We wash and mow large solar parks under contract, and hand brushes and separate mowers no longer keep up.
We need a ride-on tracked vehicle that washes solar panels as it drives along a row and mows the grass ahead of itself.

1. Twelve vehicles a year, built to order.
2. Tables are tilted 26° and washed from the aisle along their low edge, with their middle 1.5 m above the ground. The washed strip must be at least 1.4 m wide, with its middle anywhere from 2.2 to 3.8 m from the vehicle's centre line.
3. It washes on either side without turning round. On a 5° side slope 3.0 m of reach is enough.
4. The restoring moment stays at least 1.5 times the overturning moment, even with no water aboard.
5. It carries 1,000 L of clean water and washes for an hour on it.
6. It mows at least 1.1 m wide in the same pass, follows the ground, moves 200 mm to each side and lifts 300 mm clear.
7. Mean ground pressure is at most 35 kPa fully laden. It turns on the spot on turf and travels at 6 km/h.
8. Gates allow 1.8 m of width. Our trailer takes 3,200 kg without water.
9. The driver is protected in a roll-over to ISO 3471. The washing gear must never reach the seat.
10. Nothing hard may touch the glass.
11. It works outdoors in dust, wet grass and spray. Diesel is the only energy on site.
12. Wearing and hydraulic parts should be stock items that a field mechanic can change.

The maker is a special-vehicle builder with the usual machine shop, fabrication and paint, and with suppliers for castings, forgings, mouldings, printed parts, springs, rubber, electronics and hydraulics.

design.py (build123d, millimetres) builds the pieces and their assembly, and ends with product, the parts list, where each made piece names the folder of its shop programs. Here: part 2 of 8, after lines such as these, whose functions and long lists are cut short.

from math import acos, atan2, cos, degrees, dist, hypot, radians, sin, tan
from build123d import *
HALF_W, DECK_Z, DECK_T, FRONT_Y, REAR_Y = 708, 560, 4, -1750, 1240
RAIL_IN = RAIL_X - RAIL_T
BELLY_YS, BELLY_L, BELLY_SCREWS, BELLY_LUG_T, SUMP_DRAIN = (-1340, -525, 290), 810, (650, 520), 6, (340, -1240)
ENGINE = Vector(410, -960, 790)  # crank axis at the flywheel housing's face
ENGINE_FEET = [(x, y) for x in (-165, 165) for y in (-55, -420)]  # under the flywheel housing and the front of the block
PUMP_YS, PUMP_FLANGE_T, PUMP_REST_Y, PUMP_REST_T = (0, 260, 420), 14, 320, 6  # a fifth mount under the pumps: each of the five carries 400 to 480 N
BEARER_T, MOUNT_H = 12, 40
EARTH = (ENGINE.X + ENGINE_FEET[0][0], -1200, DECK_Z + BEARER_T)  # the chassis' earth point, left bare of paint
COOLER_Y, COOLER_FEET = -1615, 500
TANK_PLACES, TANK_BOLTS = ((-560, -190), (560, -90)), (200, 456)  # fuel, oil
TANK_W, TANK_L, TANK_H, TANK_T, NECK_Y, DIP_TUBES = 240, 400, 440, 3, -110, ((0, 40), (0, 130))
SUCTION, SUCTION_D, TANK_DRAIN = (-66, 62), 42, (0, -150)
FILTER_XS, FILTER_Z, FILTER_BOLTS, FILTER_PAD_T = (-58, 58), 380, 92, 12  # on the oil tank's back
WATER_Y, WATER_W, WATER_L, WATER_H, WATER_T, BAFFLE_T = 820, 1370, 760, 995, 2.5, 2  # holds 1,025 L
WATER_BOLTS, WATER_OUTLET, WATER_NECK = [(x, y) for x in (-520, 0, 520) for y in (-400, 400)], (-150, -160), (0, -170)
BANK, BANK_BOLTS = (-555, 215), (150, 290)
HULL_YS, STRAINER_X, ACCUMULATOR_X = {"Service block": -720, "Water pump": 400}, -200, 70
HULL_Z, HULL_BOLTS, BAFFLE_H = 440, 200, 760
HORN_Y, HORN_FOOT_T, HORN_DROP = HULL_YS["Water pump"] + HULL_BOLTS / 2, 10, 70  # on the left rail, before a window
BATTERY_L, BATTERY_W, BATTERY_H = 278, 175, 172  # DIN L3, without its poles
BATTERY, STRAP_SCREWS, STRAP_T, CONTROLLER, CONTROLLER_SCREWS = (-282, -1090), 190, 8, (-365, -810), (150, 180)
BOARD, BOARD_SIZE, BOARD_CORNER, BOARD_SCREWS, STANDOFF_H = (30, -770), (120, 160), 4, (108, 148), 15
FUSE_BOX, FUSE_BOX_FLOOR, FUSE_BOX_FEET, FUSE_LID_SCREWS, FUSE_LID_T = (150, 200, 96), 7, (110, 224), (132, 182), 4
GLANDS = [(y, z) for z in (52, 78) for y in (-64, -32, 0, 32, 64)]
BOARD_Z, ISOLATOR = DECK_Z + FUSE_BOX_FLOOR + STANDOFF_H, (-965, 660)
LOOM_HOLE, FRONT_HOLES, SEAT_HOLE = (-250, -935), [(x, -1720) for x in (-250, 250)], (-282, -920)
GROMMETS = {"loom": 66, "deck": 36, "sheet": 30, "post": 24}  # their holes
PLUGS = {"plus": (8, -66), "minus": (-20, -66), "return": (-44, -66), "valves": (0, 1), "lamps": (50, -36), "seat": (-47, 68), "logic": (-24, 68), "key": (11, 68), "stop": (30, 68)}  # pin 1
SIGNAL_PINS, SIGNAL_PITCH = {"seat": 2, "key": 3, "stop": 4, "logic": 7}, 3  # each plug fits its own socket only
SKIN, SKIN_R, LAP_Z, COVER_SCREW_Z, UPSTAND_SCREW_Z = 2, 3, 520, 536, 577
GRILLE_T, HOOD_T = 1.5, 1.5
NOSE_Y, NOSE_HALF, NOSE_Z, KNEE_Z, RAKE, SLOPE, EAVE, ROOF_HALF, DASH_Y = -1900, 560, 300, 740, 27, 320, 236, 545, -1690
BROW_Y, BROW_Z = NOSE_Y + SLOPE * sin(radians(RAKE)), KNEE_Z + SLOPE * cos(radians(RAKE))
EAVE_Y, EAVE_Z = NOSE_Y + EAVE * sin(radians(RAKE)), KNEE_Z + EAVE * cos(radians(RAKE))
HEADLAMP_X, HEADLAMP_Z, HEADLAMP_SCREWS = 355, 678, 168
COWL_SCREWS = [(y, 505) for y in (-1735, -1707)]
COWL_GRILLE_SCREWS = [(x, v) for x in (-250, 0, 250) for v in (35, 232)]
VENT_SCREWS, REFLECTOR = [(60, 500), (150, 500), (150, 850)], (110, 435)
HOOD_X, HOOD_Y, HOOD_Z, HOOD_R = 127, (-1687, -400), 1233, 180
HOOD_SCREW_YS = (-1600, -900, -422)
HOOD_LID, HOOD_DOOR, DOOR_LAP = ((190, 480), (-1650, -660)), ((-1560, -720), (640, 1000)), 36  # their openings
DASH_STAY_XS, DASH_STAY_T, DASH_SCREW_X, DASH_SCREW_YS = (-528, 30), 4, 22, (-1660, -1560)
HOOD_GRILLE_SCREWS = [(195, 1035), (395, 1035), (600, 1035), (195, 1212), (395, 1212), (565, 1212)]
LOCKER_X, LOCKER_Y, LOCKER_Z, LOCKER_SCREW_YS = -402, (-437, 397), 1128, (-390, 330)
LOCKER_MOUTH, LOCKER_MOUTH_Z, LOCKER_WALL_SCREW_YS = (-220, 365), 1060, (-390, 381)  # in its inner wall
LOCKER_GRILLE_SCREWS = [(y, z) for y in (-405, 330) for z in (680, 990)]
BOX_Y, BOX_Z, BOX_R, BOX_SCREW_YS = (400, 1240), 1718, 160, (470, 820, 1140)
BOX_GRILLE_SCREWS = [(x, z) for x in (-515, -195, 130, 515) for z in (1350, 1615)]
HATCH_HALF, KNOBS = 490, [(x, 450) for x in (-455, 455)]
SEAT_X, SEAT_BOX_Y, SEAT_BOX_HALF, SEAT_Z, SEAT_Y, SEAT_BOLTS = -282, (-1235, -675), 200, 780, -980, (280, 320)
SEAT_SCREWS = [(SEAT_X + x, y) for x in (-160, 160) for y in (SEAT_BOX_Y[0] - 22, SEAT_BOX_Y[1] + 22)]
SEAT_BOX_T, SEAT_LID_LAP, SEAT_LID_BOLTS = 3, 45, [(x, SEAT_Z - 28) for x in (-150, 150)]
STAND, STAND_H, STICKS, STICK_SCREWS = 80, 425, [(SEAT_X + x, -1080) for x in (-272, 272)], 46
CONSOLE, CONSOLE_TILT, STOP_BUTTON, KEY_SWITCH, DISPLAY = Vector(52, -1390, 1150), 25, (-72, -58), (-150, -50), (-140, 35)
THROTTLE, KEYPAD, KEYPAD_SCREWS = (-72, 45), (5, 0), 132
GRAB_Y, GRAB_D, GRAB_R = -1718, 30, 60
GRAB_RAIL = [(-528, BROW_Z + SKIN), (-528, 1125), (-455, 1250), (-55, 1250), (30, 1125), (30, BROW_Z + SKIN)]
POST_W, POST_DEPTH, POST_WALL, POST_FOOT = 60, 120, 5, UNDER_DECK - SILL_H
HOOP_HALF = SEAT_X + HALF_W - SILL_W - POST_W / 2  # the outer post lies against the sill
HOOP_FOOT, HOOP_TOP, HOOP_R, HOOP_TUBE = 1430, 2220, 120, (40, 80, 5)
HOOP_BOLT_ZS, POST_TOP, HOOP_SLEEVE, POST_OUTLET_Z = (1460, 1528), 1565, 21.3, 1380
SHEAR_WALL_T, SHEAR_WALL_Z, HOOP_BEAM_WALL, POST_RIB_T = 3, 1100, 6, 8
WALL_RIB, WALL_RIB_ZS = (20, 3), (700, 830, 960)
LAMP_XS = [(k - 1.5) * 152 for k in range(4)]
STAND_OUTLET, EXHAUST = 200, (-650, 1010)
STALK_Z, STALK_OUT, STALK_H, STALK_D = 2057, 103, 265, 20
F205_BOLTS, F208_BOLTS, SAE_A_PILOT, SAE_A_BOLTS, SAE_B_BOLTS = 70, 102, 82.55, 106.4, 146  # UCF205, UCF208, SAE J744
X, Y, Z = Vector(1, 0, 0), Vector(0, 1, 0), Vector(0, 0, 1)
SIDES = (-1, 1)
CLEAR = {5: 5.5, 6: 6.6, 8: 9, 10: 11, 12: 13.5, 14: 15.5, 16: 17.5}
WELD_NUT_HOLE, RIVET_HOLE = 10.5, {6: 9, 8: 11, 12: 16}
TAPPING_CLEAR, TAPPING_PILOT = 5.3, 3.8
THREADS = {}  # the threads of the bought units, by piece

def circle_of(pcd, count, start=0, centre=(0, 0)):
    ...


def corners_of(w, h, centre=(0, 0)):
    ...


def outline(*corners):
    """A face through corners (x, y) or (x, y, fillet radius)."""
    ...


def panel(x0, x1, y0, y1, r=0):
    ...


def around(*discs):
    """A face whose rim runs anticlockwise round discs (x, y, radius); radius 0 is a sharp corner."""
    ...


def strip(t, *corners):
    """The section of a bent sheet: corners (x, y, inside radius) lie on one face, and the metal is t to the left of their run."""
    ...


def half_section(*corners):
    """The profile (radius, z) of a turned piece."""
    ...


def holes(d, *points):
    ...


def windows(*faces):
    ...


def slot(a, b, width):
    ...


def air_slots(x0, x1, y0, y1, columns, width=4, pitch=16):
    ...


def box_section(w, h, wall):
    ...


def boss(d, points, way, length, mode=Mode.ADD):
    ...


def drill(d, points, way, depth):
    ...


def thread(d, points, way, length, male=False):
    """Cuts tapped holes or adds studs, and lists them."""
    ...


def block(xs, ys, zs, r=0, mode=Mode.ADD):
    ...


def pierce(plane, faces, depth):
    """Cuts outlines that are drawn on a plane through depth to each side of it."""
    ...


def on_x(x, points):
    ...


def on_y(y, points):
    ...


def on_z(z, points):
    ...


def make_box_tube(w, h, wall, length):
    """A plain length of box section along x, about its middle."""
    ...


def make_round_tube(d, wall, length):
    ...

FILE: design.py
def make_engine_bearer():
    ys = sorted({y for _, y in ENGINE_FEET})
    with BuildPart() as part:
        with BuildSketch():
            add(panel(-32, 32, ys[0] - 45, ys[1] + 45, 10))
            holes(10, *[(0, y) for y in ys])
            holes(8, (0, EARTH[1] - ENGINE.Y))
        extrude(amount=BEARER_T)
    return part.part


def make_rest_bearer():
    with BuildPart() as part:
        with BuildSketch():
            RectangleRounded(70, 70, 10)
            holes(10, (0, 0))
        extrude(amount=BEARER_T)
    return part.part


def make_battery_stop():
    """Two of them make a cradle round the battery's ends"""
    x, y = BATTERY_L / 2 + 0.3, BATTERY_W / 2 + 0.3
    with BuildPart() as part:
        with BuildSketch():
            add(outline((x - 25, -y - 14, 3), (x + 16, -y - 14, 8), (x + 16, y + 14, 8), (x - 25, y + 14, 3), (x - 25, y, 3), (x, y, 2), (x, -y, 2), (x - 25, -y, 3)))
        extrude(amount=BEARER_T)
    return part.part


def make_upstand(ys, ends=30):
    """A bar on the deck to which the inner wall of a cover is screwed."""
    with BuildPart() as part:
        with BuildSketch(Plane.YZ):
            add(outline((ys[0] - ends, DECK_Z), (ys[-1] + ends, DECK_Z), (ys[-1] + ends, DECK_Z + 32, 5), (ys[0] - ends, DECK_Z + 32, 5)))
            holes(6, *[(y, UPSTAND_SCREW_Z) for y in ys])
        extrude(amount=3, both=True)
    return part.part


def make_hood_upstand():
    return make_upstand(HOOD_SCREW_YS, 16)


def make_locker_upstand():
    return make_upstand(LOCKER_WALL_SCREW_YS, 14)


def make_belly_panel():
    """One of three, 10 kg each, with its ends turned up; its screws are reached from below. The outer hole lies under the sump's plug"""
    half = BELLY_L / 2
    with BuildPart() as part:
        with BuildSketch(Plane.YZ):
            add(strip(SKIN, (-half, 20), (-half, -SKIN, SKIN_R), (half, -SKIN, SKIN_R), (half, 20)))
        extrude(amount=RAIL_IN - 2, both=True)
        pierce(Plane.XY, [panel(x - 40, x + 40, y - 12, y + 12, 4) for x, y in corners_of(2 * RAIL_IN, BELLY_L)], 30)  # the corners clear the doublers and their bolts
        drill(CLEAR[8], on_z(0, corners_of(*BELLY_SCREWS)), -Z, SKIN)
        drill(34, on_z(0, [(0, 0), (SUMP_DRAIN[0], SUMP_DRAIN[1] - BELLY_YS[0])]), -Z, SKIN)
    return part.part


def make_belly_lug():
    """Stands in from the rail along +x"""
    reach = RAIL_IN - BELLY_SCREWS[0] / 2
    with BuildPart() as part:
        with BuildSketch():
            add(around((0, -18, 0), (reach, 0, 14), (0, 18, 0)))
            holes(8, (reach, 0))
        extrude(amount=BELLY_LUG_T)
    return part.part


# ---------------------------------------------------------------- tanks


def tank_wall(w, l, h, t):
    """One of the two angles that make a tank's four sides."""
    with BuildPart() as part:
        with BuildSketch():
            add(strip(t, (t - w / 2, -l / 2), (w / 2, -l / 2, 2 * t), (w / 2, l / 2 - t)))
        extrude(amount=h)
    return part.part


def make_tank_wall():
    return tank_wall(TANK_W, TANK_L, TANK_H, TANK_T)


def make_oil_wall():
    """The oil tank's front angle: the pumps draw from it low down."""
    with BuildPart() as part:
        add(make_tank_wall())
        drill(SUCTION_D - 4, on_y(-TANK_L / 2, [SUCTION]), Y, TANK_T)
    return part.part


def make_suction_spigot():
    return make_round_tube(SUCTION_D, 2, 55)


def make_tank_base():
    with BuildPart() as part:
        with BuildSketch():
            RectangleRounded(TANK_W + 14, TANK_BOLTS[1] + 28, 10)
            holes(CLEAR[8], *corners_of(*TANK_BOLTS))
            holes(20, TANK_DRAIN)
        extrude(amount=TANK_T)
    return part.part


def make_drain_socket():
    """Welded under a tank's base at z = 0."""
    with BuildPart() as part:
        boss(30, [(0, 0, 0)], Z, 16)
        THREADS["Drain socket"] = [{**t, "pitch": 1.5} for t in thread(16, [(0, 0, 16)], -Z, 16)]
    return part.part


def make_drain_plug():
    """Drawn without its sealing ring"""
    with BuildPart() as part:
        boss(21, [(0, 0, 0)], Z, 3)
        with BuildSketch():
            RegularPolygon(8.5, 6, major_radius=False)
        extrude(amount=9)
        THREADS["Drain plug"] = [{**t, "pitch": 1.5} for t in thread(16, [(0, 0, 0)], -Z, 12, male=True)]
    return part.part


def make_filter_pad():
    """Holds both oil filters in the open, where their bowls come off downward"""
    with BuildPart() as part:
        with BuildSketch():
            RectangleRounded(TANK_W - 8, 44, 5)
            holes(8, *[p for x in FILTER_XS for p in circle_of(FILTER_BOLTS, 2, 0, (x, 0))])
        extrude(amount=FILTER_PAD_T)
    return part.part


def make_tank_lid():
    with BuildPart() as part:
        with BuildSketch():
            RectangleRounded(TANK_W - TANK_T, TANK_L - TANK_T, 4)
            holes(52, (0, NECK_Y))
            holes(20.3, *DIP_TUBES)
        extrude(amount=TANK_T)
    return part.part


def make_tank_neck():
    return make_round_tube(60, 3, 130)


def make_dip_tube():
    return make_round_tube(20, 2, TANK_H)


def make_water_wall():
    return tank_wall(WATER_W, WATER_L, WATER_H, WATER_T)


def make_water_base():
    with BuildPart() as part:
        with BuildSketch():
            RectangleRounded(WATER_W + 12, WATER_L + 68, 10)
            holes(CLEAR[8], *WATER_BOLTS)
            holes(27, WATER_OUTLET)
        extrude(amount=WATER_T)
    return part.part


def make_water_lid():
    with BuildPart() as part:
        with BuildSketch():
            RectangleRounded(WATER_W - WATER_T, WATER_L - WATER_T, 4)
            holes(152, WATER_NECK)
        extrude(amount=BAFFLE_T)
    return part.part


def make_water_baffle():
    half = WATER_L / 2 - WATER_T
    with BuildPart() as part:
        with BuildSketch(Plane.YZ):
            add(outline((50 - half, 0), (half - 50, 0), (half, 50), (half, BAFFLE_H), (-half, BAFFLE_H), (-half, 50)))
            holes(220, *corners_of(340, 340, (0, 390)))
        extrude(amount=BAFFLE_T / 2, both=True)
    return part.part


def make_water_tie():
    """Holds the middle of an end wall to the nearest baffle."""
    x0, x1 = WATER_W / 4 + BAFFLE_T / 2, WATER_W / 2 - WATER_T
    with BuildPart() as part:
        with BuildSketch(Plane.XZ):
            add(panel(x0, x1, 40, BAFFLE_H))
            holes(200, *[((x0 + x1) / 2, z) for z in (230, 570)])
        extrude(amount=BAFFLE_T / 2, both=True)
    return part.part


def make_water_neck():
    return make_round_tube(160, 3, 70)


def make_water_outlet():
    return make_round_tube(33.7, 3.2, 50)


def make_filler_cap(d, dipstick=0):
    """Vented push-on cap with a ribbed grip; its skirt is stretched over the neck."""
    with BuildPart() as part:
        revolve(half_section((d / 2 - 0.5, -20), (d / 2 + 1, -22), (d / 2 + 6, -22), (d / 2 + 6, 6, 4), (2, 6), (2, 0), (d / 2 - 0.5, 0)), Axis.Z)
        boss(7, on_z(-20, circle_of(d + 12, 8)), Z, 20)
        if dipstick:
            boss(6, [(12, 0, 0)], -Z, dipstick)
    return part.part


# ---------------------------------------------------------------- covers

SLOPE_PLANE = Plane((0, NOSE_Y, KNEE_Z), x_dir=X, z_dir=(0, -cos(radians(RAKE)), sin(radians(RAKE))))
FACET = Vector(HALF_W - NOSE_HALF, EAVE_Y - NOSE_Y, 0)
FACET_PLANE = Plane((NOSE_HALF, NOSE_Y, 0), x_dir=FACET, z_dir=FACET.cross(Z))
ROOF = Vector(HALF_W - ROOF_HALF, 0, EAVE_Z - BROW_Z)
ROOF_PLANE = Plane((ROOF_HALF, 0, BROW_Z), x_dir=ROOF, z_dir=ROOF.cross(Y))


def disc(d, centre):
    return Pos(centre) * Face(Wire.make_circle(d / 2))


def make_cowl_front():
    """Upright nose, raked face and top in one sheet: two windows, two headlamps and the way out for the hitch."""
    wide = HALF_W + 10
    with BuildPart() as part:
        with BuildSketch(Plane.YZ):
            add(strip(SKIN, (NOSE_Y, NOSE_Z), (NOSE_Y, KNEE_Z, 6), (BROW_Y, BROW_Z, SKIN_R), (DASH_Y, BROW_Z)))
        extrude(amount=HALF_W, both=True)
        for s in SIDES:
            edge = [(NOSE_HALF, -600), (wide, -600), (wide, 600), (ROOF_HALF, 600), (ROOF_HALF, SLOPE - 2.5), (HALF_W - 4, EAVE + 2), (HALF_W - 4, EAVE - 6.3), (NOSE_HALF, 2)]
            pierce(SLOPE_PLANE, [outline(*[(s * x, v) for x, v in edge])], 250)
            pierce(SLOPE_PLANE, [outline((s * 55, 50, 15), (s * 195, 50, 25), (s * 240, 215, 35), (s * 55, 215, 30))], 5)
            pierce(Plane.XZ.offset(-NOSE_Y), [panel(s * HEADLAMP_X - 74, s * HEADLAMP_X + 74, HEADLAMP_Z - 33, HEADLAMP_Z + 33, 8)], 5)
            drill(TAPPING_PILOT, [(s * HEADLAMP_X + e * HEADLAMP_SCREWS / 2, NOSE_Y - 5, HEADLAMP_Z) for e in SIDES], Y, 10)
        pierce(SLOPE_PLANE, [disc(TAPPING_CLEAR, p) for p in COWL_GRILLE_SCREWS], 5)
        pierce(Plane.XZ.offset(-NOSE_Y), [outline((-340, 250), (340, 250), (340, 560, 40), (190, 715, 40), (-190, 715, 40), (-340, 560, 40))], 5)
    return part.part


def make_left_corner():
    """Corner facet of the cowl with its slanted vents, the short side behind it."""
    with BuildPart() as part:
        with BuildSketch(Plane.XY.offset(NOSE_Z)):
            add(strip(-SKIN, (NOSE_HALF, NOSE_Y), (HALF_W, EAVE_Y, SKIN_R), (HALF_W, DASH_Y)))
        extrude(amount=EAVE_Z - NOSE_Z - 5)
        with BuildSketch(Plane.XZ.offset(-DASH_Y)):
            add(strip(-SKIN, (HALF_W, EAVE_Z - 10), (HALF_W, EAVE_Z, SKIN_R), (ROOF_HALF, BROW_Z)))
        extrude(amount=DASH_Y - EAVE_Y - 4)
        pierce(ROOF_PLANE, [outline((-5, EAVE_Y), (ROOF.length, EAVE_Y), (ROOF.length - 9, EAVE_Y + 4), (-5, BROW_Y + 2))], 5)
        vents = [slot((108, 808), (137, 780), 20), slot((68, 746), (144, 680), 20), slot((38, 688), (150, 584), 20), outline((28, 525, 5), (112, 525, 5), (28, 610, 5))]
        pierce(FACET_PLANE, [outline((-5, KNEE_Z - 6), (FACET.length - 4, EAVE_Z - 5), (-5, EAVE_Z - 5)), *vents], 5)
        pierce(FACET_PLANE, [disc(TAPPING_CLEAR, p) for p in VENT_SCREWS] + [disc(CLEAR[6], REFLECTOR)], 5)
        pierce(Plane.YZ.offset(HALF_W), [disc(CLEAR[6], p) for p in COWL_SCREWS] + [slot((-1735, 370), (-1735, 440), 40)], 5)
    return part.part


def make_right_corner():
    with BuildPart() as part:
        add(mirror(make_left_corner(), Plane.YZ, mode=Mode.PRIVATE))
    return part.part


def make_dash():
    with BuildPart() as part:
        with BuildSketch(Plane.XZ.offset(-DASH_Y)):
            add(outline((-HALF_W, DECK_Z), (HOOD_X - 4, DECK_Z), (HOOD_X - 4, BROW_Z), (-ROOF_HALF, BROW_Z), (-HALF_W, EAVE_Z)))
        extrude(amount=-SKIN)
    return part.part


def make_dash_stay():
    """Takes the pull on the grab rail down the dash into the deck"""
    front, back = DASH_Y + SKIN, DASH_SCREW_YS[1] + 22
    with BuildPart() as part:
        with BuildSketch(Plane.XZ.offset(-front)):
            add(strip(DASH_STAY_T, (0, BROW_Z), (0, DECK_Z, DASH_STAY_T), (DASH_SCREW_X + 18, DECK_Z)))
        extrude(amount=front - back)
        pierce(Plane.YZ, [outline((back, DECK_Z + 30), (back + 5, DECK_Z + 30), (back + 5, BROW_Z + 5), (front + 16, BROW_Z + 5))], 6)
        drill(CLEAR[8], [(DASH_SCREW_X, y, DECK_Z) for y in DASH_SCREW_YS], Z, DASH_STAY_T)
    return part.part


def grille(face, slots, screws):
    with BuildPart() as part:
        with BuildSketch():
            add(face)
            windows(*slots)
            holes(TAPPING_PILOT, *screws)
        extrude(amount=GRILLE_T / 2, both=True)
    return part.part


def make_cowl_grille():
    return grille(panel(-265, 265, 22, 245, 8), air_slots(55, 235, 60, 208, 2) + air_slots(-235, -55, 60, 208, 2), COWL_GRILLE_SCREWS)


def make_vent_grille():
    return grille(outline((14, 485, 6), (168, 485, 6), (168, 890, 6), (14, 715, 6)), air_slots(30, 160, 540, 700, 1, pitch=32), VENT_SCREWS)


def make_hood_grille():
    return grille(outline((180, 1020, 8), (618, 1020, 8), (618, 1180, 8), (575, 1224, 8), (180, 1224, 8)), air_slots(215, 570, 1062, 1190, 4), HOOD_GRILLE_SCREWS)


def make_locker_grille():
    return grille(panel(-420, 350, 660, 1010, 8), air_slots(-400, 300, 720, 960, 5, pitch=48), LOCKER_GRILLE_SCREWS)


def make_box_grille():
    return grille(panel(-535, 535, 1332, 1632, 8), air_slots(-500, 500, 1390, 1590, 8, pitch=50), BOX_GRILLE_SCREWS)


def hood_section():
    return [(HOOD_X, DECK_Z), (HOOD_X, HOOD_Z, 20), (HALF_W, HOOD_Z, HOOD_R), (HALF_W, DECK_Z)]


def lap_knobs(opening):
    """Where the four knobs of a lid stand round its opening."""
    (u0, u1), (v0, v1) = opening
    return corners_of(u1 - u0 + DOOR_LAP, v1 - v0 + DOOR_LAP, ((u0 + u1) / 2, (v0 + v1) / 2))


def make_hood_shell():
    """Open on top for the oil filler, radiator cap and air filter, and at the side for belt and starter."""
    with BuildPart() as part:
        with BuildSketch(Plane.XZ.offset(-HOOD_Y[0] - HOOD_T)):
            add(strip(HOOD_T, *hood_section()[:-1], (HALF_W, LAP_Z)))
        extrude(amount=HOOD_Y[0] - HOOD_Y[1] + 2 * HOOD_T)
        pierce(Plane.YZ.offset(HALF_W), [disc(CLEAR[6], (y, COVER_SCREW_Z)) for y in HOOD_SCREW_YS] + [disc(64, EXHAUST)], 5)
        for plane, opening in ((Plane.XY.offset(HOOD_Z), HOOD_LID), (Plane.YZ.offset(HALF_W), HOOD_DOOR)):
            pierce(plane, [panel(*opening[0], *opening[1], 30)] + [disc(8.7, p) for p in lap_knobs(opening)], 5)
        pierce(Plane.YZ.offset(HOOD_X), [disc(CLEAR[6], (y, UPSTAND_SCREW_Z)) for y in HOOD_SCREW_YS] + [slot((-1580, 1135), (-1580, 1170), 45)], 5)
    return part.part


def service_lid(opening, vents=()):
    """Lifts off when its knobs are undone by hand"""
    (u0, u1), (v0, v1) = opening
    with BuildPart() as part:
        with BuildSketch():
            add(panel(u0 - DOOR_LAP, u1 + DOOR_LAP, v0 - DOOR_LAP, v1 + DOOR_LAP, DOOR_LAP / 2))
            holes(CLEAR[6], *lap_knobs(opening))
            if vents:
                windows(*vents)
        extrude(amount=HOOD_T)
    return part.part


def make_hood_lid():
    return service_lid(HOOD_LID)


def make_hood_door():
    return service_lid(HOOD_DOOR, air_slots(HOOD_DOOR[0][0] + 20, HOOD_DOOR[0][1] - 20, 760, 960, 3, 16, 40))


def make_hood_front():
    with BuildPart() as part:
        with BuildSketch(Plane.XZ.offset(-HOOD_Y[0])):
            add(outline(*hood_section()))
            windows(outline((228, 1053, 30), (366, 1053, 25), (394, 1197, 25), (200, 1197, 20)), outline((404, 1053, 20), (574, 1053, 20), (546, 1197, 30), (434, 1197, 25)))
            windows(panel(170, 650, 620, 925, 30))
            holes(TAPPING_CLEAR, *HOOD_GRILLE_SCREWS)
        extrude(amount=-HOOD_T)
    return part.part


def make_hood_back():
    """Lets out the cooling air and the hoses"""
    with BuildPart() as part:
        with BuildSketch(Plane.XZ.offset(-HOOD_Y[1])):
            add(outline(*hood_section()))
            windows(*air_slots(180, 660, 780, 900, 3, 12, 30), panel(160, 535, DECK_Z - 30, 730, 20))
        extrude(amount=HOOD_T)
    return part.part


def locker_section():
    return [(-HALF_W, DECK_Z), (-HALF_W, LOCKER_Z, 20), (LOCKER_X, LOCKER_Z, 20), (LOCKER_X, DECK_Z)]


def make_locker_shell():
    """Side locker over the fuel tank and the boom's valve bank, with three tall vents. Its mouth is open at the bottom, so that it lifts off over the hoses."""
    with BuildPart() as part:
        with BuildSketch(Plane.XZ.offset(-LOCKER_Y[0] - HOOD_T)):
            add(strip(HOOD_T, (-HALF_W, LAP_Z), *locker_section()[1:]))
        extrude(amount=LOCKER_Y[0] - LOCKER_Y[1] + HOOD_T)
        pierce(Plane.YZ.offset(-HALF_W), [disc(CLEAR[6], (y, COVER_SCREW_Z)) for y in LOCKER_SCREW_YS] + [disc(TAPPING_CLEAR, p) for p in LOCKER_GRILLE_SCREWS], 5)
        pierce(Plane.YZ.offset(-HALF_W), [panel(y - 75, y + 75, 700, 972, 20) for y in (-320, -50, 220)], 5)
        pierce(Plane.YZ.offset(LOCKER_X), [disc(CLEAR[6], (y, UPSTAND_SCREW_Z)) for y in LOCKER_WALL_SCREW_YS] + [panel(*LOCKER_MOUTH, DECK_Z - 50, LOCKER_MOUTH_Z, 40)], 5)
        pierce(Plane.XY.offset(LOCKER_Z), [disc(90, (TANK_PLACES[0][0], TANK_PLACES[0][1] + NECK_Y))], 5)
    return part.part


def make_locker_front():
    with BuildPart() as part:
        with BuildSketch(Plane.XZ.offset(-LOCKER_Y[0])):
            add(outline(*locker_section()))
            windows(*[slot((-600, z), (-440, z), 8) for z in (750, 905, 1060)])
        extrude(amount=-HOOD_T)
    return part.part


def box_section_line():
    return [(-HALF_W, DECK_Z), (-HALF_W, BOX_Z, BOX_R), (HALF_W, BOX_Z, BOX_R), (HALF_W, DECK_Z)]


def make_box_shell():
    with BuildPart() as part:
        with BuildSketch(Plane.XZ.offset(-BOX_Y[0] - SKIN)):
            add(strip(GRILLE_T, (-HALF_W, LAP_Z), *box_section_line()[1:-1], (HALF_W, LAP_Z)))
        extrude(amount=BOX_Y[0] - BOX_Y[1] + 2 * SKIN)
        drill(CLEAR[6], [(-HALF_W - 5, y, COVER_SCREW_Z) for y in BOX_SCREW_YS], X, 2 * HALF_W + 10)
        pierce(Plane.XY.offset(BOX_Z), [panel(-400, 400, 480, 840, 40)] + [disc(8.7, p) for p in KNOBS], 5)
    return part.part


def make_box_front():
    with BuildPart() as part:
        with BuildSketch(Plane.XZ.offset(-BOX_Y[0] - SKIN)):
            add(outline(*box_section_line()))
            windows(panel(-490, -225, 1385, 1590, 20), panel(-165, -35, 1520, 1595, 15), panel(165, 290, 1520, 1595, 15))
            windows(outline((345, 1512, 15), (485, 1512, 15), (460, 1588, 20), (345, 1588, 15)), outline((340, 1372, 15), (505, 1372, 15), (490, 1462, 20), (340, 1462, 15)))
            holes(TAPPING_CLEAR, *BOX_GRILLE_SCREWS)
        extrude(amount=GRILLE_T)
    return part.part


def make_box_back():
    with BuildPart() as part:
        with BuildSketch(Plane.XZ.offset(SKIN - BOX_Y[1])):
            add(outline(*box_section_line()))
        extrude(amount=-GRILLE_T)
    return part.part


def make_hatch():
    """Dark lid over the tank's filler, with a lip down the front of the box."""
    top = BOX_Z + GRILLE_T
    with BuildPart() as part:
        with BuildSketch(Plane.YZ):
            add(strip(SKIN, (BOX_Y[0] - 2, 1645), (BOX_Y[0] - 2, top, SKIN_R), (880, top)))
        extrude(amount=HATCH_HALF, both=True)
        drill(CLEAR[6], on_z(top, KNOBS), Z, SKIN)
    return part.part


def make_knob():
    with BuildPart() as part:
        revolve(half_section((0, 0), (9, 0), (9, 14), (20, 20), (20, 30, 4), (0, 32)), Axis.Z)
        drill(12, on_z(10, circle_of(46, 6)), Z, 30)
        THREADS["Hatch knob"] = thread(6, [(0, 0, 0)], -Z, 12, male=True)
    return part.part


def make_wing_knob():
    with BuildPart() as part:
        boss(18, [(0, 0, 0)], Z, 7)
        block((-4, 4), (-17, 17), (3, 16), 3)
        THREADS["Hood knob"] = thread(6, [(0, 0, 0)], -Z, 10, male=True)
    return part.part


# ---------------------------------------------------------------- driver's station


def make_seat_box():
    """Front or back of the box round battery and controller, with its outside at y = 0. It stays on the deck, and so does the isolator in its side"""
    t = SEAT_BOX_T
    with BuildPart() as part:
        with BuildSketch(Plane.YZ):
            add(strip(t, (-40, DECK_Z), (t, DECK_Z, 4), (t, SEAT_Z - 3 * t)))
        extrude(amount=SEAT_BOX_HALF, both=True)
        drill(CLEAR[8], [(x - SEAT_X, y - SEAT_BOX_Y[0], DECK_Z) for x, y in SEAT_SCREWS[::2]], Z, t)
        drill(WELD_NUT_HOLE, on_y(0, SEAT_LID_BOLTS), Y, t)
    return part.part


def make_seat_lid():
    """Carries the seat on the box's sides. With its four bolts out and the seat switch unplugged it lifts off, and battery and controller lie open"""
    (y0, y1), top = SEAT_BOX_Y, SEAT_Z - SEAT_BOX_T
    with BuildPart() as part:
        with BuildSketch(Plane.YZ.offset(SEAT_X)):
            add(strip(SEAT_BOX_T, (y0, SEAT_Z - SEAT_LID_LAP), (y0, top, 4), (y1, top, 4), (y1, SEAT_Z - SEAT_LID_LAP)))
        extrude(amount=SEAT_BOX_HALF, both=True)
        drill(CLEAR[8], on_z(top, corners_of(*SEAT_BOLTS, (SEAT_X, SEAT_Y))), Z, SEAT_BOX_T)
        drill(CLEAR[8], [(SEAT_X + x, y0 - SEAT_BOX_T, z) for x, z in SEAT_LID_BOLTS], Y, y1 - y0 + 2 * SEAT_BOX_T)
        drill(GROMMETS["sheet"], [(*SEAT_HOLE, top)], Z, SEAT_BOX_T)
    return part.part


def make_seat_box_side():
    with BuildPart() as part:
        with BuildSketch(Plane.YZ):
            add(outline((SEAT_BOX_Y[0] + 3, DECK_Z + 2), (SEAT_BOX_Y[1] - 3, DECK_Z + 2), (SEAT_BOX_Y[1] - 3, SEAT_Z - 3, 4), (SEAT_BOX_Y[0] + 3, SEAT_Z - 3, 4)))
            windows(slot((-1000, 735), (-910, 735), 30), panel(BOARD[1] - 82, BOARD[1] + 76, DECK_Z - 10, DECK_Z + 98, 12))
            holes(22.3, ISOLATOR)
        extrude(amount=SKIN / 2, both=True)
    return part.part


def make_seat():
    """Suspension seat on slide rails, with a pleated back, one armrest folded up, and the reel and buckle of its lap belt; drawn as one solid"""
    back = Plane((0, 235, 60), x_dir=X, z_dir=(0, -cos(radians(9)), sin(radians(9))))
    with BuildPart() as part:
        with BuildSketch(back):
            add(outline((-195, 0, 45), (195, 0, 45), (200, 310, 300), (125, 505, 70), (-125, 505, 70), (-200, 310, 300)))
        extrude(amount=115)
        fillet(part.faces().filter_by(back).edges(), 35)
        pierce(back.offset(115), [slot((x, 130), (x, 430), 8) for x in (-75, -25, 25, 75)], 5)
        pierce(back.offset(115), [strip(6, (-130, 415), (0, 475, 260), (130, 415))], 4)  # seam
        block((-180, 180), (-205, 215), (24, 90), 12)
        block((-215, 215), (-245, 110), (60, 150), 38)
        for s in SIDES:
            block((s * SEAT_BOLTS[0] / 2 - 18, s * SEAT_BOLTS[0] / 2 + 18), (-200, 200), (0, 26))
        boss(30, [(170, 215, 300)], X, 55)
        block((212, 262), (185, 245), (275, 555), 18)
        boss(24, [(-225, 165, 60)], X, 450)
        block((-258, -218), (125, 205), (25, 115), 10)
        block((218, 236), (145, 185), (45, 190), 6)
        THREADS["Seat"] = thread(8, on_z(0, corners_of(*SEAT_BOLTS)), Z, 20)
    return part.part


def make_stick_stand():
    return make_box_tube(STAND, STAND, 4, STAND_H)


def make_stick_plate():
    with BuildPart() as part:
        with BuildSketch():
            RectangleRounded(STAND + 20, STAND + 20, 12)
            holes(42, (0, 0))
            holes(5, *corners_of(STICK_SCREWS, STICK_SCREWS))
        extrude(amount=5)
    return part.part


def make_joystick():
    """Its grip has two thumb rollers, four buttons and a trigger. Base and lever drawn as one solid"""
    with BuildPart() as part:
        with BuildSketch():
            RectangleRounded(66, 66, 8)
            holes(CLEAR[5], *corners_of(STICK_SCREWS, STICK_SCREWS))
        extrude(amount=6)
        revolve(half_section((0, -60), (20, -60), (20, 0), (23, 0), (23, 14), (17, 24), (21, 32), (14, 42), (18, 50), (11, 62), (17, 85), (19, 125), (15, 150), (0, 150)), Axis.Z)
        block((-34, 30), (-16, 16), (145, 185), 8)
        boss(16, [(-21, 10, 168), (9, 10, 168)], X, 8)
        boss(8, on_z(184, [(x, 0) for x in (-20, -8, 4, 16)]), Z, 4)
        block((-6, 6), (-26, -10), (112, 140), 3)
    return part.part


def make_console_stand():
    with BuildPart() as part:
        with BuildSketch(Plane.XY.offset(DECK_Z - CONSOLE.Z)):
            box_section(STAND, STAND, 3)
        extrude(amount=CONSOLE.Z - DECK_Z + STAND)
        split(bisect_by=Plane.XY.rotated((0, -CONSOLE_TILT, 0)), keep=Keep.BOTTOM)
        drill(GROMMETS["sheet"], [(-STAND / 2, 0, -STAND_OUTLET)], X, 5)
    return part.part


def make_console():
    """Instrument panel that leans toward the driver, with wedge-shaped cheeks."""
    with BuildPart() as part:
        with BuildSketch(Plane.YZ.offset(-195)):
            add(strip(SKIN, (-95, -110), (-95, 0, SKIN_R), (95, 0, SKIN_R), (95, -110)))
        extrude(amount=255)
        pierce(Plane.XZ, [outline((-200, -18), (-200, -120), (70, -120), (70, -20), (12, -110), (-30, -110))], 100)
        drill(22.3, on_z(0, [STOP_BUTTON, KEY_SWITCH, THROTTLE, KEYPAD]), Z, SKIN)
        drill(TAPPING_PILOT, on_z(0, circle_of(KEYPAD_SCREWS, 2, 90, KEYPAD)), Z, SKIN)
        drill(52.3, on_z(0, [DISPLAY]), Z, SKIN)
    return part.part


def make_panel_unit(d, head):
    """Switch or gauge in a round hole of the console; head is its profile above the panel."""
    with BuildPart() as part:
        revolve(half_section((0, -45), (d / 2 - 1, -45), (d / 2 - 1, -8), (d / 2 + 0.6, -SKIN - 0.1), (d / 2, -SKIN - 0.1), (d / 2, 0), *head), Axis.Z)
    return part.part


def make_keypad():
    """Ten lit keys; its plug stands down through the console"""
    with BuildPart() as part:
        with BuildSketch():
            RectangleRounded(60, KEYPAD_SCREWS + 16, 10)
            holes(TAPPING_CLEAR, *circle_of(KEYPAD_SCREWS, 2, 90))
        extrude(amount=5)
        block((-28, 28), (-58, 58), (2, 14), 4)
        boss(17, on_z(14, [(x, y) for x in (-13, 13) for y in range(-44, 45, 22)]), Z, 3)
        boss(20, [(0, 0, 0)], -Z, 20)
    return part.part


def make_grab_rail():
    with BuildPart() as part:
        with BuildLine(Plane.XZ) as path:
            FilletPolyline(*GRAB_RAIL, radius=GRAB_R)
        with BuildSketch(Plane(path.line @ 0, z_dir=path.line % 0)):
            Circle(GRAB_D / 2)
            Circle(GRAB_D / 2 - 2, mode=Mode.SUBTRACT)
        sweep(path=path.line)
    return part.part


def make_grab_bar():
    """Lies under the cowl's top, between its brow and the dash, and takes the pull on the grab rail"""
    with BuildPart() as part:
        with BuildSketch(Plane.XY.offset(BROW_Z)):
            add(panel(GRAB_RAIL[0][0] - 12, GRAB_RAIL[-1][0] + 30, BROW_Y + 5, DASH_Y))
        extrude(amount=-8)
    return part.part


def make_post_sleeve():
    """Welded through the post and ground flush, so that the bolt clamps solid metal"""
    return make_round_tube(HOOP_SLEEVE, 3.2, POST_DEPTH)


def make_hoop_sleeve():
    return make_round_tube(HOOP_SLEEVE, 3.2, HOOP_TUBE[1])


def make_hoop_post():
    """Goes down through the deck, and is welded into the frame under it."""
    with BuildPart() as part:
        with BuildSketch(Plane.XY.offset(POST_FOOT)):
            box_section(POST_W, POST_DEPTH, POST_WALL)
        extrude(amount=POST_TOP - POST_FOOT)
        drill(HOOP_SLEEVE + 0.2, [(0, -POST_DEPTH / 2, z) for z in HOOP_BOLT_ZS], Y, POST_DEPTH)
        drill(GROMMETS["post"], [(0, POST_DEPTH / 2, POST_OUTLET_Z)], -Y, POST_WALL)
    return part.part


def make_shear_wall():
    """Laps the fronts of both posts at y = 0, and ties them to each other and through the deck to the bulkhead below."""
    with BuildPart() as part:
        with BuildSketch(Plane.YZ):
            add(strip(SHEAR_WALL_T, (0, DECK_Z), (0, SHEAR_WALL_Z, 2 * SHEAR_WALL_T), (-35, SHEAR_WALL_Z)))
        extrude(amount=HOOP_HALF, both=True)
    return part.part


def make_wall_rib():
    with BuildPart() as part:
        Box(2 * HOOP_HALF - POST_W, *WALL_RIB)
    return part.part


def make_roll_hoop():
    """The driver's roll bar. With its posts, their wall and their feet it is sized for the forces of ISO 3471 at a laden mass of 3,860 kg:
    23 kN from the side, 76 kN from above and 18.5 kN fore or aft. The last puts 6.4 kN m on each leg at its bolts, which is plastic at 8.8,
    and 15.4 kN m on each post at the deck, which is plastic at 21.6."""
    w, h, wall = HOOP_TUBE
    with BuildPart() as part:
        with BuildLine(Plane.XZ) as path:
            FilletPolyline((-HOOP_HALF, HOOP_FOOT), (-HOOP_HALF, HOOP_TOP), (HOOP_HALF, HOOP_TOP), (HOOP_HALF, HOOP_FOOT), radius=HOOP_R)
        with BuildSketch(Plane((-HOOP_HALF, 0, HOOP_FOOT))):
            box_section(w, h, wall)
        sweep(path=path.line)
        drill(HOOP_SLEEVE + 0.2, [(s * HOOP_HALF, -h / 2, z) for s in SIDES for z in HOOP_BOLT_ZS], Y, h)
        drill(CLEAR[10], [(x, 0, HOOP_TOP + w / 2) for x in LAMP_XS], -Z, w)
    return part.part


def make_beacon_stalk():
    with BuildPart() as part:
        with BuildLine(Plane.XZ) as path:
            FilletPolyline((0, 0), (STALK_OUT, 0), (STALK_OUT, STALK_H), radius=2.5 * STALK_D)
        with BuildSketch(Plane.YZ):
            Circle(STALK_D / 2)
            Circle(STALK_D / 2 - 2, mode=Mode.SUBTRACT)
        sweep(path=path.line)
    return part.part


def make_beacon_base():
    with BuildPart() as part:
        revolve(half_section((STALK_D / 2 + 0.1, -45), (19, -45), (19, -8), (56, 0), (60, 8), (60, 45), (0, 45), (0, 0), (STALK_D / 2 + 0.1, 0)), Axis.Z)
        THREADS["Beacon base"] = thread(8, [(19, 0, -28)], -X, 12)
    return part.part


def make_beacon_lens():
    with BuildPart() as part:
        revolve(half_section((0, 45), (60, 45), (56, 168, 42), (0, 172)), Axis.Z)
    return part.part


def make_work_lamp():
    with BuildPart() as part:
        boss(36, [(0, 0, 0)], Z, 20)
        block((-68, 68), (-40, 35), (14, 106), 12)
        pierce(Plane.XZ.offset(40), [panel(-56, 56, 26, 94, 8)], 8)
        THREADS["Work lamp"] = thread(10, [(0, 0, 0)], -Z, HOOP_TUBE[0] + 16, male=True)
    return part.part


def make_lens(w, h):
    with BuildPart() as part:
        with BuildSketch(Plane.XZ):
            RectangleRounded(w, h, 8)
        extrude(amount=7)
        chamfer(part.faces().sort_by(Axis.Y)[0].edges(), 3)
    return part.part


def make_headlamp():
    with BuildPart() as part:
        with BuildSketch(Plane.XZ):
            RectangleRounded(HEADLAMP_SCREWS + 16, 86, 14)
            holes(TAPPING_CLEAR, *circle_of(HEADLAMP_SCREWS, 2))
        extrude(amount=6)
        extrude(Plane.XZ * panel(-73, 73, -32, 32, 9), -70)
        pierce(Plane.XZ.offset(6), [panel(-70, 70, -30, 30, 8)], 4)
    return part.part


def make_reflector():
    with BuildPart() as part:
        block((-20, 20), (-26, 26), (0, 9), 3)
        THREADS["Reflector"] = thread(6, [(0, 0, 0)], -Z, 14, male=True)
    return part.part


def make_tube_plug():
    """Drawn without its ribs"""
    with BuildPart() as part:
        with BuildSketch():
            RectangleRounded(POST_W, POST_DEPTH, 2 * POST_WALL)
        extrude(amount=5)
        with BuildSketch():
            RectangleRounded(POST_W - 2 * POST_WALL + 0.04, POST_DEPTH - 2 * POST_WALL + 0.04, POST_WALL)
        extrude(amount=-15)
    return part.part


# ---------------------------------------------------------------- power unit, valves and electrics


def make_engine():
    """Three-cylinder turbo diesel with fan, alternator, starter and the pump coupling; the origin is on the crank at the SAE B face. Drawn as one solid"""
    foot = DECK_Z + BEARER_T + MOUNT_H - ENGINE.Z
    with BuildPart() as part:
        block((-110, 110), (-470, -80), (-90, 210), 15)
        block((-95, 95), (-450, -110), (-195, -80), 25)
        block((-85, 85), (-460, -90), (200, 300), 10)
        block((-65, 65), (-450, -100), (290, 365), 22)
        boss(50, [(0, -380, 360)], Z, 22)
        boss(22, [(SUMP_DRAIN[0] - ENGINE.X, SUMP_DRAIN[1] - ENGINE.Y, -185)], -Z, 22)  # drain plug
        boss(12, [(-95, -420, 150)], Z, 240)  # dipstick
        boss(350, [(0, -90, 0)], Y, 70)
        boss(200, [(0, -20, 0)], Y, 20)
        block((-215, 225), (-32, -20), (130, 385))
        for x, y in ENGINE_FEET:
            block(sorted((x * 1.17, x * 0.5)), (y - 30, y + 30), (foot, foot + 12))
            block(sorted((x * 0.76, x * 0.5)), (y - 30, y + 30), (foot, -60))
        drill(CLEAR[10], on_z(foot, ENGINE_FEET), Z, 12)
        boss(130, [(0, -470, 0)], -Y, 40)
        boss(90, [(0, -470, 130)], -Y, 110)
        add([Pos(0, -568, 130) * Rot(0, a, 0) * Rot(25, 0, 0) * Solid.make_box(150, 4, 56, Plane((25, -2, -28))) for a in range(0, 360, 60)])
        boss(115, [(-160, -545, 190)], Y, 95)
        boss(85, [(145, -380, -10)], Y, 200)
        boss(50, [(100, -400, 250)], Y, 260)
        boss(115, [(160, -330, 265)], Y, 110)
        boss(48, [(130, -230, 240)], Y, 205)  # turbo to silencer
        boss(52, [(-120, -300, 260)], Y, 275)  # air filter to intake
        boss(44, [(-120, -270, 260)], X, 50)
        block((-175, -100), (-360, -200), (60, 190), 10)
        boss(75, [(-100, -290, -20)], -X, 95)
        boss(14, [(-78, y, 295) for y in (-370, -275, -180)], Z, 55)
        drill(101.8, [(0, 0, 0)], -Y, 50)
        THREADS["Engine"] = thread(12, on_y(0, circle_of(SAE_B_BOLTS, 2)), -Y, 28) + thread(10, on_y(-20, can_bolts(-120, 260) + can_bolts(130, 240)), -Y, 12)
    return part.part


def can_bolts(x, z):
    return circle_of(186, 2, 90, (x, z))


def make_engine_mount():
    with BuildPart() as part:
        revolve(half_section((0, 0), (30, 0), (30, 3), (26, MOUNT_H / 2, 30), (30, MOUNT_H - 3), (30, MOUNT_H), (0, MOUNT_H)), Axis.Z)
        THREADS["Engine mount"] = thread(10, [(0, 0, 0)], -Z, BEARER_T - 1, male=True) + thread(10, [(0, 0, MOUNT_H)], -Z, 16)
    return part.part


def make_can(length, mouth, way, pipe):
    """Air filter or silencer: a can on a two-bolt flange, with a pipe that leaves it from mouth."""
    with BuildPart() as part:
        with BuildSketch():
            add(around((0, -93, 14), (0, 0, 72), (0, 93, 14), (0, 0, 72)))
            holes(CLEAR[10], *circle_of(186, 2, 90))
        extrude(amount=8)
        revolve(half_section((0, 8), (70, 8), (70, length - 60), (75, length - 60), (75, length - 45), (70, length - 45), (70, length, 15), (0, length)), Axis.Z)
        boss(48, [mouth], way, pipe)
        drill(42, [mouth], way, pipe)
    return part.part

def make_pump(name, pilot, bolts, hole, half, length, ports):
    """A pump of the stack along y: flange with its shaft, body, elbows that point down, and an SAE A pad for the next one."""
    with BuildPart() as part:
        with BuildSketch(Plane.XZ):
            SlotOverall(bolts + 30, pilot + 8)
            holes(hole, *circle_of(bolts, 2))
        extrude(amount=-PUMP_FLANGE_T)
        boss(pilot, [(0, 0, 0)], -Y, 6)
        boss(22, [(0, 0, 0)], -Y, 35)
        block((-half, half), (10, length - 20), (-70, 70), 12)
        block((-half + 6, half - 6), (40, length - 30), (60, 110), 6)
        for y, reach in ports:
            boss(30, [(0, y, -30)], -X, reach + 18)
            boss(26, [(-reach, y, -30)], -Z, 50)
        if name == "Gear pump":  # the suction pipe, which also feeds the charge pumps of the other two, and reaches forward so that its hose is long enough to give
            reach, drop = TANK_PLACES[1][0] + SUCTION[0] - ENGINE.X, DECK_Z + TANK_T + SUCTION[1] - ENGINE.Z
            boss(38, [(0, 50, -36)], X, reach)
            boss(48, [(reach, 50, -12)], -Z, 99)
            boss(44, [(reach, 50, -85)], -Y, 120)
            boss(48, [(reach, -70, -59)], -Z, -33 - drop)
            boss(SUCTION_D, [(reach, -70, drop)], Y, 40)
        else:
            block((-68, 68), (length - 24, length), (-55, 55), 8)
            drill(SAE_A_PILOT + 0.1, [(0, length, 0)], -Y, 40)
            THREADS[name] = thread(10, on_y(length, circle_of(SAE_A_BOLTS, 2)), -Y, 24)
    return part.part


def make_pump_rest():
    """Fork under the mower pump's two bolts; its foot stands on the fifth mount."""
    face, foot, half = PUMP_YS[1] + PUMP_FLANGE_T, DECK_Z + BEARER_T + MOUNT_H - ENGINE.Z, SAE_A_BOLTS / 2 + 16
    with BuildPart() as part:
        with BuildSketch(Plane.YZ):
            add(strip(PUMP_REST_T, (face, 16), (face, foot, 14), (PUMP_REST_Y + 26, foot)))
        extrude(amount=half, both=True)
        pierce(Plane.XZ.offset(-face), [panel(-38, 38, -72, 40, 8), *[disc(CLEAR[10], p) for p in circle_of(SAE_A_BOLTS, 2)]], 10)
        pierce(Plane.XZ.offset(-face), [outline((s * half, -70), (s * 36, foot + 30), (s * 36, foot - 5), (s * 80, foot - 5), (s * 80, -70)) for s in SIDES], 100)
        drill(CLEAR[10], [(0, PUMP_REST_Y, foot)], Z, PUMP_REST_T)
    return part.part


def make_cooler():
    """Water and oil cooler with its fan shroud, standing on two feet."""
    with BuildPart() as part:
        block((-COOLER_FEET / 2 - 14, COOLER_FEET / 2 + 14), (-25, 25), (0, 6))
        block((-225, 225), (-45, 45), (5, 585), 12)
        add([Solid.make_box(8, 6, 440, Plane((x, -46, 70))) for x in range(-194, 200, 20)], mode=Mode.SUBTRACT)
        boss(384, [(0, 44, ENGINE.Z - DECK_Z + 130)], Y, 50)
        drill(372, [(0, 46, ENGINE.Z - DECK_Z + 130)], Y, 50)
        boss(46, [(-60, 0, 580)], Z, 25)
        boss(32, [(-190, 40, 550), (190, 40, 60), (-190, 40, 60), (190, 40, 550)], Y, 30)
        drill(CLEAR[8], on_z(0, circle_of(COOLER_FEET, 2)), Z, 6)
    return part.part


def bank_ports():
    return [(x, (k - 3) * 36) for k in range(7) for x in (-20, 20)]


def make_valve_bank():
    """From the front: proportional sections for brush, wrist, telescope, elbow, shoulder and slew, then the inlet."""
    with BuildPart() as part:
        block((-90, 90), (-160, 160), (0, 8))
        block((-45, 45), (-155, 155), (6, 130), 5)
        boss(32, [(-115, y, 60) for x, y in bank_ports()[:-2:2]], X, 230)
        boss(24, on_z(128, bank_ports()), Z, 22)
        drill(CLEAR[8], on_z(0, corners_of(*BANK_BOLTS)), Z, 8)
    return part.part


def hull_bracket():
    """The two-bolt foot by which a unit hangs on a chassis rail; the unit lies toward +x."""
    block((0, 10), (-HULL_BOLTS / 2 - 14, HULL_BOLTS / 2 + 14), (-22, 22))
    drill(CLEAR[8], on_x(0, circle_of(HULL_BOLTS, 2)), X, 10)


def make_service_block():
    with BuildPart() as part:
        hull_bracket()
        block((8, 190), (-58, 58), (-60, 35), 4)
        boss(36, on_z(34, corners_of(60, 60, (85, 0))), Z, 60)
        boss(20, [(x, -75, z) for x in (90, 130, 170) for z in (-40, -5)], Y, 150)
        THREADS["Service block"] = [{**t, "pitch": 1.5} for t in thread(16, [(ACCUMULATOR_X, 0, -60)], Z, 18)]
    return part.part


def make_accumulator():
    """In float it carries half of the mower's weight."""
    with BuildPart() as part:
        revolve(half_section((0, 0), (16, 0), (16, 18), (58, 30, 30), (58, 130, 40), (12, 138), (12, 148), (0, 148)), Axis.Z)
        THREADS["Accumulator"] = [{**t, "pitch": 1.5} for t in thread(16, [(0, 0, 0)], -Z, 14, male=True)]
    return part.part


def make_water_pump():
    """Diaphragm pump with its orbital motor, regulator and solenoid valve."""
    with BuildPart() as part:
        hull_bracket()
        block((8, 150), (-55, 55), (-75, 55), 20)
        boss(96, [(85, -68, -10)], Y, 136)
        boss(80, [(148, 0, -10)], X, 120)
        boss(40, [(60, 0, 50), (115, 0, 50)], Z, 45)
        boss(26, [(85, -90, -10)], Y, 180)
    return part.part


def make_water_strainer():
    with BuildPart() as part:
        hull_bracket()
        block((8, 120), (-48, 48), (-25, 25), 6)
        boss(92, [(68, 0, -20)], -Z, 150)
        boss(28, [(68, -66, 0)], Y, 132)
    return part.part


def make_horn():
    """Hangs by its foot on one bolt at x = 0, with its socket toward +x."""
    with BuildPart() as part:
        block((0, HORN_FOOT_T), (-12, 12), (-HORN_DROP, 12))
        boss(40, [(HORN_FOOT_T, 0, -HORN_DROP)], X, 22)
        boss(86, [(HORN_FOOT_T + 22, 0, -HORN_DROP)], X, 20)
        boss(14, [(HORN_FOOT_T + 42, 0, 30 - HORN_DROP)], X, 14)
        drill(CLEAR[8], [(0, 0, 0)], X, HORN_FOOT_T)
    return part.part


def make_oil_filter(d, length):
    """Head with two elbows on top, on a two-bolt foot at x = 0, and the bowl or can under it."""
    with BuildPart() as part:
        block((0, 10), (-FILTER_BOLTS / 2 - 10, FILTER_BOLTS / 2 + 10), (-20, 20))
        block((8, 110), (-32, 32), (-25, 25), 6)
        boss(d, [(64, 0, -22)], -Z, length)
        boss(24, [(64, 0, -22 - length)], -Z, 14)
        boss(30, [(38, 0, 24), (88, 0, 24)], Z, 26)
        drill(CLEAR[8], on_x(0, circle_of(FILTER_BOLTS, 2)), X, 10)
    return part.part


def make_battery():
    with BuildPart() as part:
        block((-BATTERY_L / 2, BATTERY_L / 2), (-BATTERY_W / 2, BATTERY_W / 2), (0, BATTERY_H), 4)
        boss(18, [(s * 112, 55, BATTERY_H) for s in SIDES], Z, 18)
    return part.part


def make_pole_clamp():
    """Clamp under its insulating cover; it stands on a pole's foot, with the cable's socket toward +y."""
    with BuildPart() as part:
        block((-15, 15), (-15, 32), (0.5, 24), 3)
        drill(18, [(0, 0, 0)], Z, 18)
    return part.part


def make_battery_strap():
    """Two long bolts draw it down on the battery."""
    with BuildPart() as part:
        with BuildSketch():
            RectangleRounded(36, STRAP_SCREWS + 30, 8)
            holes(CLEAR[8], *circle_of(STRAP_SCREWS, 2, 90))
        extrude(amount=STRAP_T)
    return part.part


def make_controller():
    with BuildPart() as part:
        block((-85, 85), (-100, 100), (0, 5))
        block((-62, 62), (-95, 95), (3, 45), 6)
        add([Solid.make_box(4, 110, 10, Plane((x, -25, 44))) for x in range(-50, 51, 16)])
        block((-50, 50), (-88, -45), (40, 66), 4)
        drill(CLEAR[5], on_z(0, corners_of(*CONTROLLER_SCREWS)), Z, 5)
    return part.part


def make_relay_board():
    with BuildPart() as part:
        with BuildSketch():
            RectangleRounded(*BOARD_SIZE, BOARD_CORNER)
            holes(3.2, *corners_of(*BOARD_SCREWS))
            holes(1.8, (PLUGS["lamps"][0] + 3.48, PLUGS["lamps"][1] - 8.47))  # the pegs of the sockets
            holes(1.27, *[(PLUGS[plug][0] + k * SIGNAL_PITCH, PLUGS[plug][1] + 1.96) for plug, pins in SIGNAL_PINS.items() for k in (-1, pins)])
        extrude(amount=1.6)
    return part.part


def make_standoff():
    with BuildPart() as part:
        with BuildSketch():
            RegularPolygon(2.75, 6, major_radius=False)
        extrude(amount=STANDOFF_H)
        THREADS["Standoff"] = thread(3, [(0, 0, 0)], -Z, 5, male=True) + thread(3, [(0, 0, STANDOFF_H)], -Z, 8)
    return part.part


def make_fuse_box():
    """Sealed box for the relay board, with its glands toward -x."""
    w, length, h = FUSE_BOX
    with BuildPart() as part:
        with BuildSketch():
            RectangleRounded(FUSE_BOX_FEET[0] + 20, FUSE_BOX_FEET[1] + 16, 8)
            holes(CLEAR[5], *corners_of(*FUSE_BOX_FEET))
        extrude(amount=5)
        with BuildSketch():
            RectangleRounded(w, length, 9)
        extrude(amount=h)
        with BuildSketch(Plane.XY.offset(FUSE_BOX_FLOOR)):
            RectangleRounded(w - 8, length - 8, 5)
            holes(14, *corners_of(*FUSE_LID_SCREWS))
            windows(*[panel(x, x * 1.1, y - 7, y + 7) for x, y in corners_of(*FUSE_LID_SCREWS)], *[panel(x - 7, x + 7, y, y * 1.1) for x, y in corners_of(*FUSE_LID_SCREWS)])
        extrude(amount=h, mode=Mode.SUBTRACT)
        boss(20, on_x(-w / 2, GLANDS), -X, 22)
        drill(9, on_x(4 - w / 2, GLANDS), -X, 26)
        THREADS["Fuse box"] = thread(3, on_z(FUSE_BOX_FLOOR, corners_of(*BOARD_SCREWS)), -Z, 6) + thread(5, on_z(h, corners_of(*FUSE_LID_SCREWS)), -Z, 12)
    return part.part
